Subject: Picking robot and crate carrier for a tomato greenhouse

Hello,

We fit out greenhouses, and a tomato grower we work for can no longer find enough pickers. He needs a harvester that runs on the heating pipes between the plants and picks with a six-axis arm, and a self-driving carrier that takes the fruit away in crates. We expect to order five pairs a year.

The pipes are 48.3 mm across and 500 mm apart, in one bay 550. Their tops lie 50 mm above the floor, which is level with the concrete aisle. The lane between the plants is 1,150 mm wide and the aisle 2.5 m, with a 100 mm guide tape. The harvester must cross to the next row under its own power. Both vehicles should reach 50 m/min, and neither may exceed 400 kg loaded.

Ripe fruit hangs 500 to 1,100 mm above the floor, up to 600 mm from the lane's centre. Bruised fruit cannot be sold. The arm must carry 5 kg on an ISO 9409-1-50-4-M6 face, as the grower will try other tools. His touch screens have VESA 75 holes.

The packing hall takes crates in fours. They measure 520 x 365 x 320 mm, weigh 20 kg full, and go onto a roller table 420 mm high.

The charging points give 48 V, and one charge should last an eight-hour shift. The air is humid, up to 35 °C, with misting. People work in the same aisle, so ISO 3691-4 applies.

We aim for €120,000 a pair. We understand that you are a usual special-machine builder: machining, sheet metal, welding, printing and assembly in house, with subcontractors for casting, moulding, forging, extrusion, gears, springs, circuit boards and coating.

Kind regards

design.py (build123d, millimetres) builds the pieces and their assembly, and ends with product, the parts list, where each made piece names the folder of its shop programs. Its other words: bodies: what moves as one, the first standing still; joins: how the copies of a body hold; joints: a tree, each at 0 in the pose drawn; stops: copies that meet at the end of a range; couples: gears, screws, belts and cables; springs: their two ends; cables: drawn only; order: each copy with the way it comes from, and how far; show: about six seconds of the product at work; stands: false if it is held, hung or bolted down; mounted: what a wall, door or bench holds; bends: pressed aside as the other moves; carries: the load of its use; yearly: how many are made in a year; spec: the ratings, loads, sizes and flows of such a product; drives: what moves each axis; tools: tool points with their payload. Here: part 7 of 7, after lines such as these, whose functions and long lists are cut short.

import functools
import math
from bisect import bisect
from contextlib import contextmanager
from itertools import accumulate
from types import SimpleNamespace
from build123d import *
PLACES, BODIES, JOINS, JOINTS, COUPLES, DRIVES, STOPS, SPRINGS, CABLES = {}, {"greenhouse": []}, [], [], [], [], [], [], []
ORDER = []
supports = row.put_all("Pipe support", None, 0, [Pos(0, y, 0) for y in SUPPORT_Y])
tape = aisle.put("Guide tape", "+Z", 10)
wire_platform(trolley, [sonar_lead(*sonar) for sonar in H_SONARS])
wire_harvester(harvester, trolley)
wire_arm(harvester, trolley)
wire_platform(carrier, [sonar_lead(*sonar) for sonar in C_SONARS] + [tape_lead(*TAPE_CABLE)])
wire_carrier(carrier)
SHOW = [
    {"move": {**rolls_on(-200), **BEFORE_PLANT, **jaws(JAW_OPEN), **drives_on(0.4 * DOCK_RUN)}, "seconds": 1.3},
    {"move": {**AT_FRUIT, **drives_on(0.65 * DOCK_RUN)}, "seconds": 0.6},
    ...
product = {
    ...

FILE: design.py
    # Supply of each vehicle: two 24 V 60 Ah batteries in series, 48 V, 100 A, each with its protection board, to the contactor and its 80 A fuse.
    #   Ahead of the main contacts, each with its own fuse: the charge socket (20 A), and through the key switch's relay the converter (10 A).
    #   48 V rail, 80 A, behind the main contacts: four 30 A motor drivers in a chain, and on the harvester the arm controller (20 A, 30 A peak).
    #   24 V rail, 20 A, from the converter: safety relay, vehicle controller, sensors, computer, monitor, radio;
    #   and through the safety relay the bus servos, the worm drives and the drum motor.
    # Drivers "right" and "left": the floor motors; "rail": the rail motor; "upper": the lift servo or the distributor's servo.
    #   Each hybrid cable holds the motor's phases (25 A peak), its 24 V brake and its encoder; the chain between the drivers holds 48 V, CAN and torque-off.
    # Vehicle controller: one lead to each sonar, tape sensor and limit switch; 24 V and bus to the tilt drive and on to the latch servo,
    #   to the drum motor and both gate servos; leads to the docking camera and the antenna. The flap drive has its 24 V and bus from the safety relay's terminal.
    # Arm: the controller feeds the six driver boards in a chain with 48 V (XT30 plugs, 2.5 mm2 to the elbow and 1.5 beyond), CAN, a stop line and 24 V for the hand,
    #   and plans its moves within 30 A. Each board drives its motor and its 48 V brake through two short leads, and reads its current, either way, and both encoders itself.
    #   From the sixth board the hand's lead runs to both jaw servos. The camera's coax runs beside the harness, and on to the computer, which feeds the camera.
    # Stop: the stop boxes, the cabinet's button, the harvester's four bumper switches and nose scanner, and the carrier's three scanners run in two channels to the safety relay,
    #   which takes the torque off the drives, drops the contactor and so applies all brakes. Each scanner's lead brings it 24 V and picks its field by speed and direction:
    #   1.6 m ahead at full speed, and 0.25 m along the carrier's flanks. To dock, both vehicles creep at 0.15 m/s with their front fields cut back to the other's face.
    #   Backward, the sonars slow the harvester to 0.15 m/s, from which it stops within the bumper's travel.
    # The computer and the arm controller have their own fans; the computer has a cable to the arm controller and one to the monitor.
    "cables": CABLES,
    "order": ORDER,
    "stands": False,
    "mounted": [*supports, tape],  # these lie on the greenhouse's floor, and both vehicles stand free on their wheels
    "carries": [{"on": ["Basket tub-1"], "newtons": 50}, {"on": ["Shelf-1"], "newtons": 200}, {"on": ["Conveyor bed-1"], "newtons": 800}, {"on": ["Flap-1"], "newtons": 50}],
    "spec": {"grams": 630000, "volts": 48, "run_hours": 8, "mates": [["Monitor plate-1", "VESA 75"], ["Tool flange-1", "PCD 50"]]},
    "show": SHOW,
}
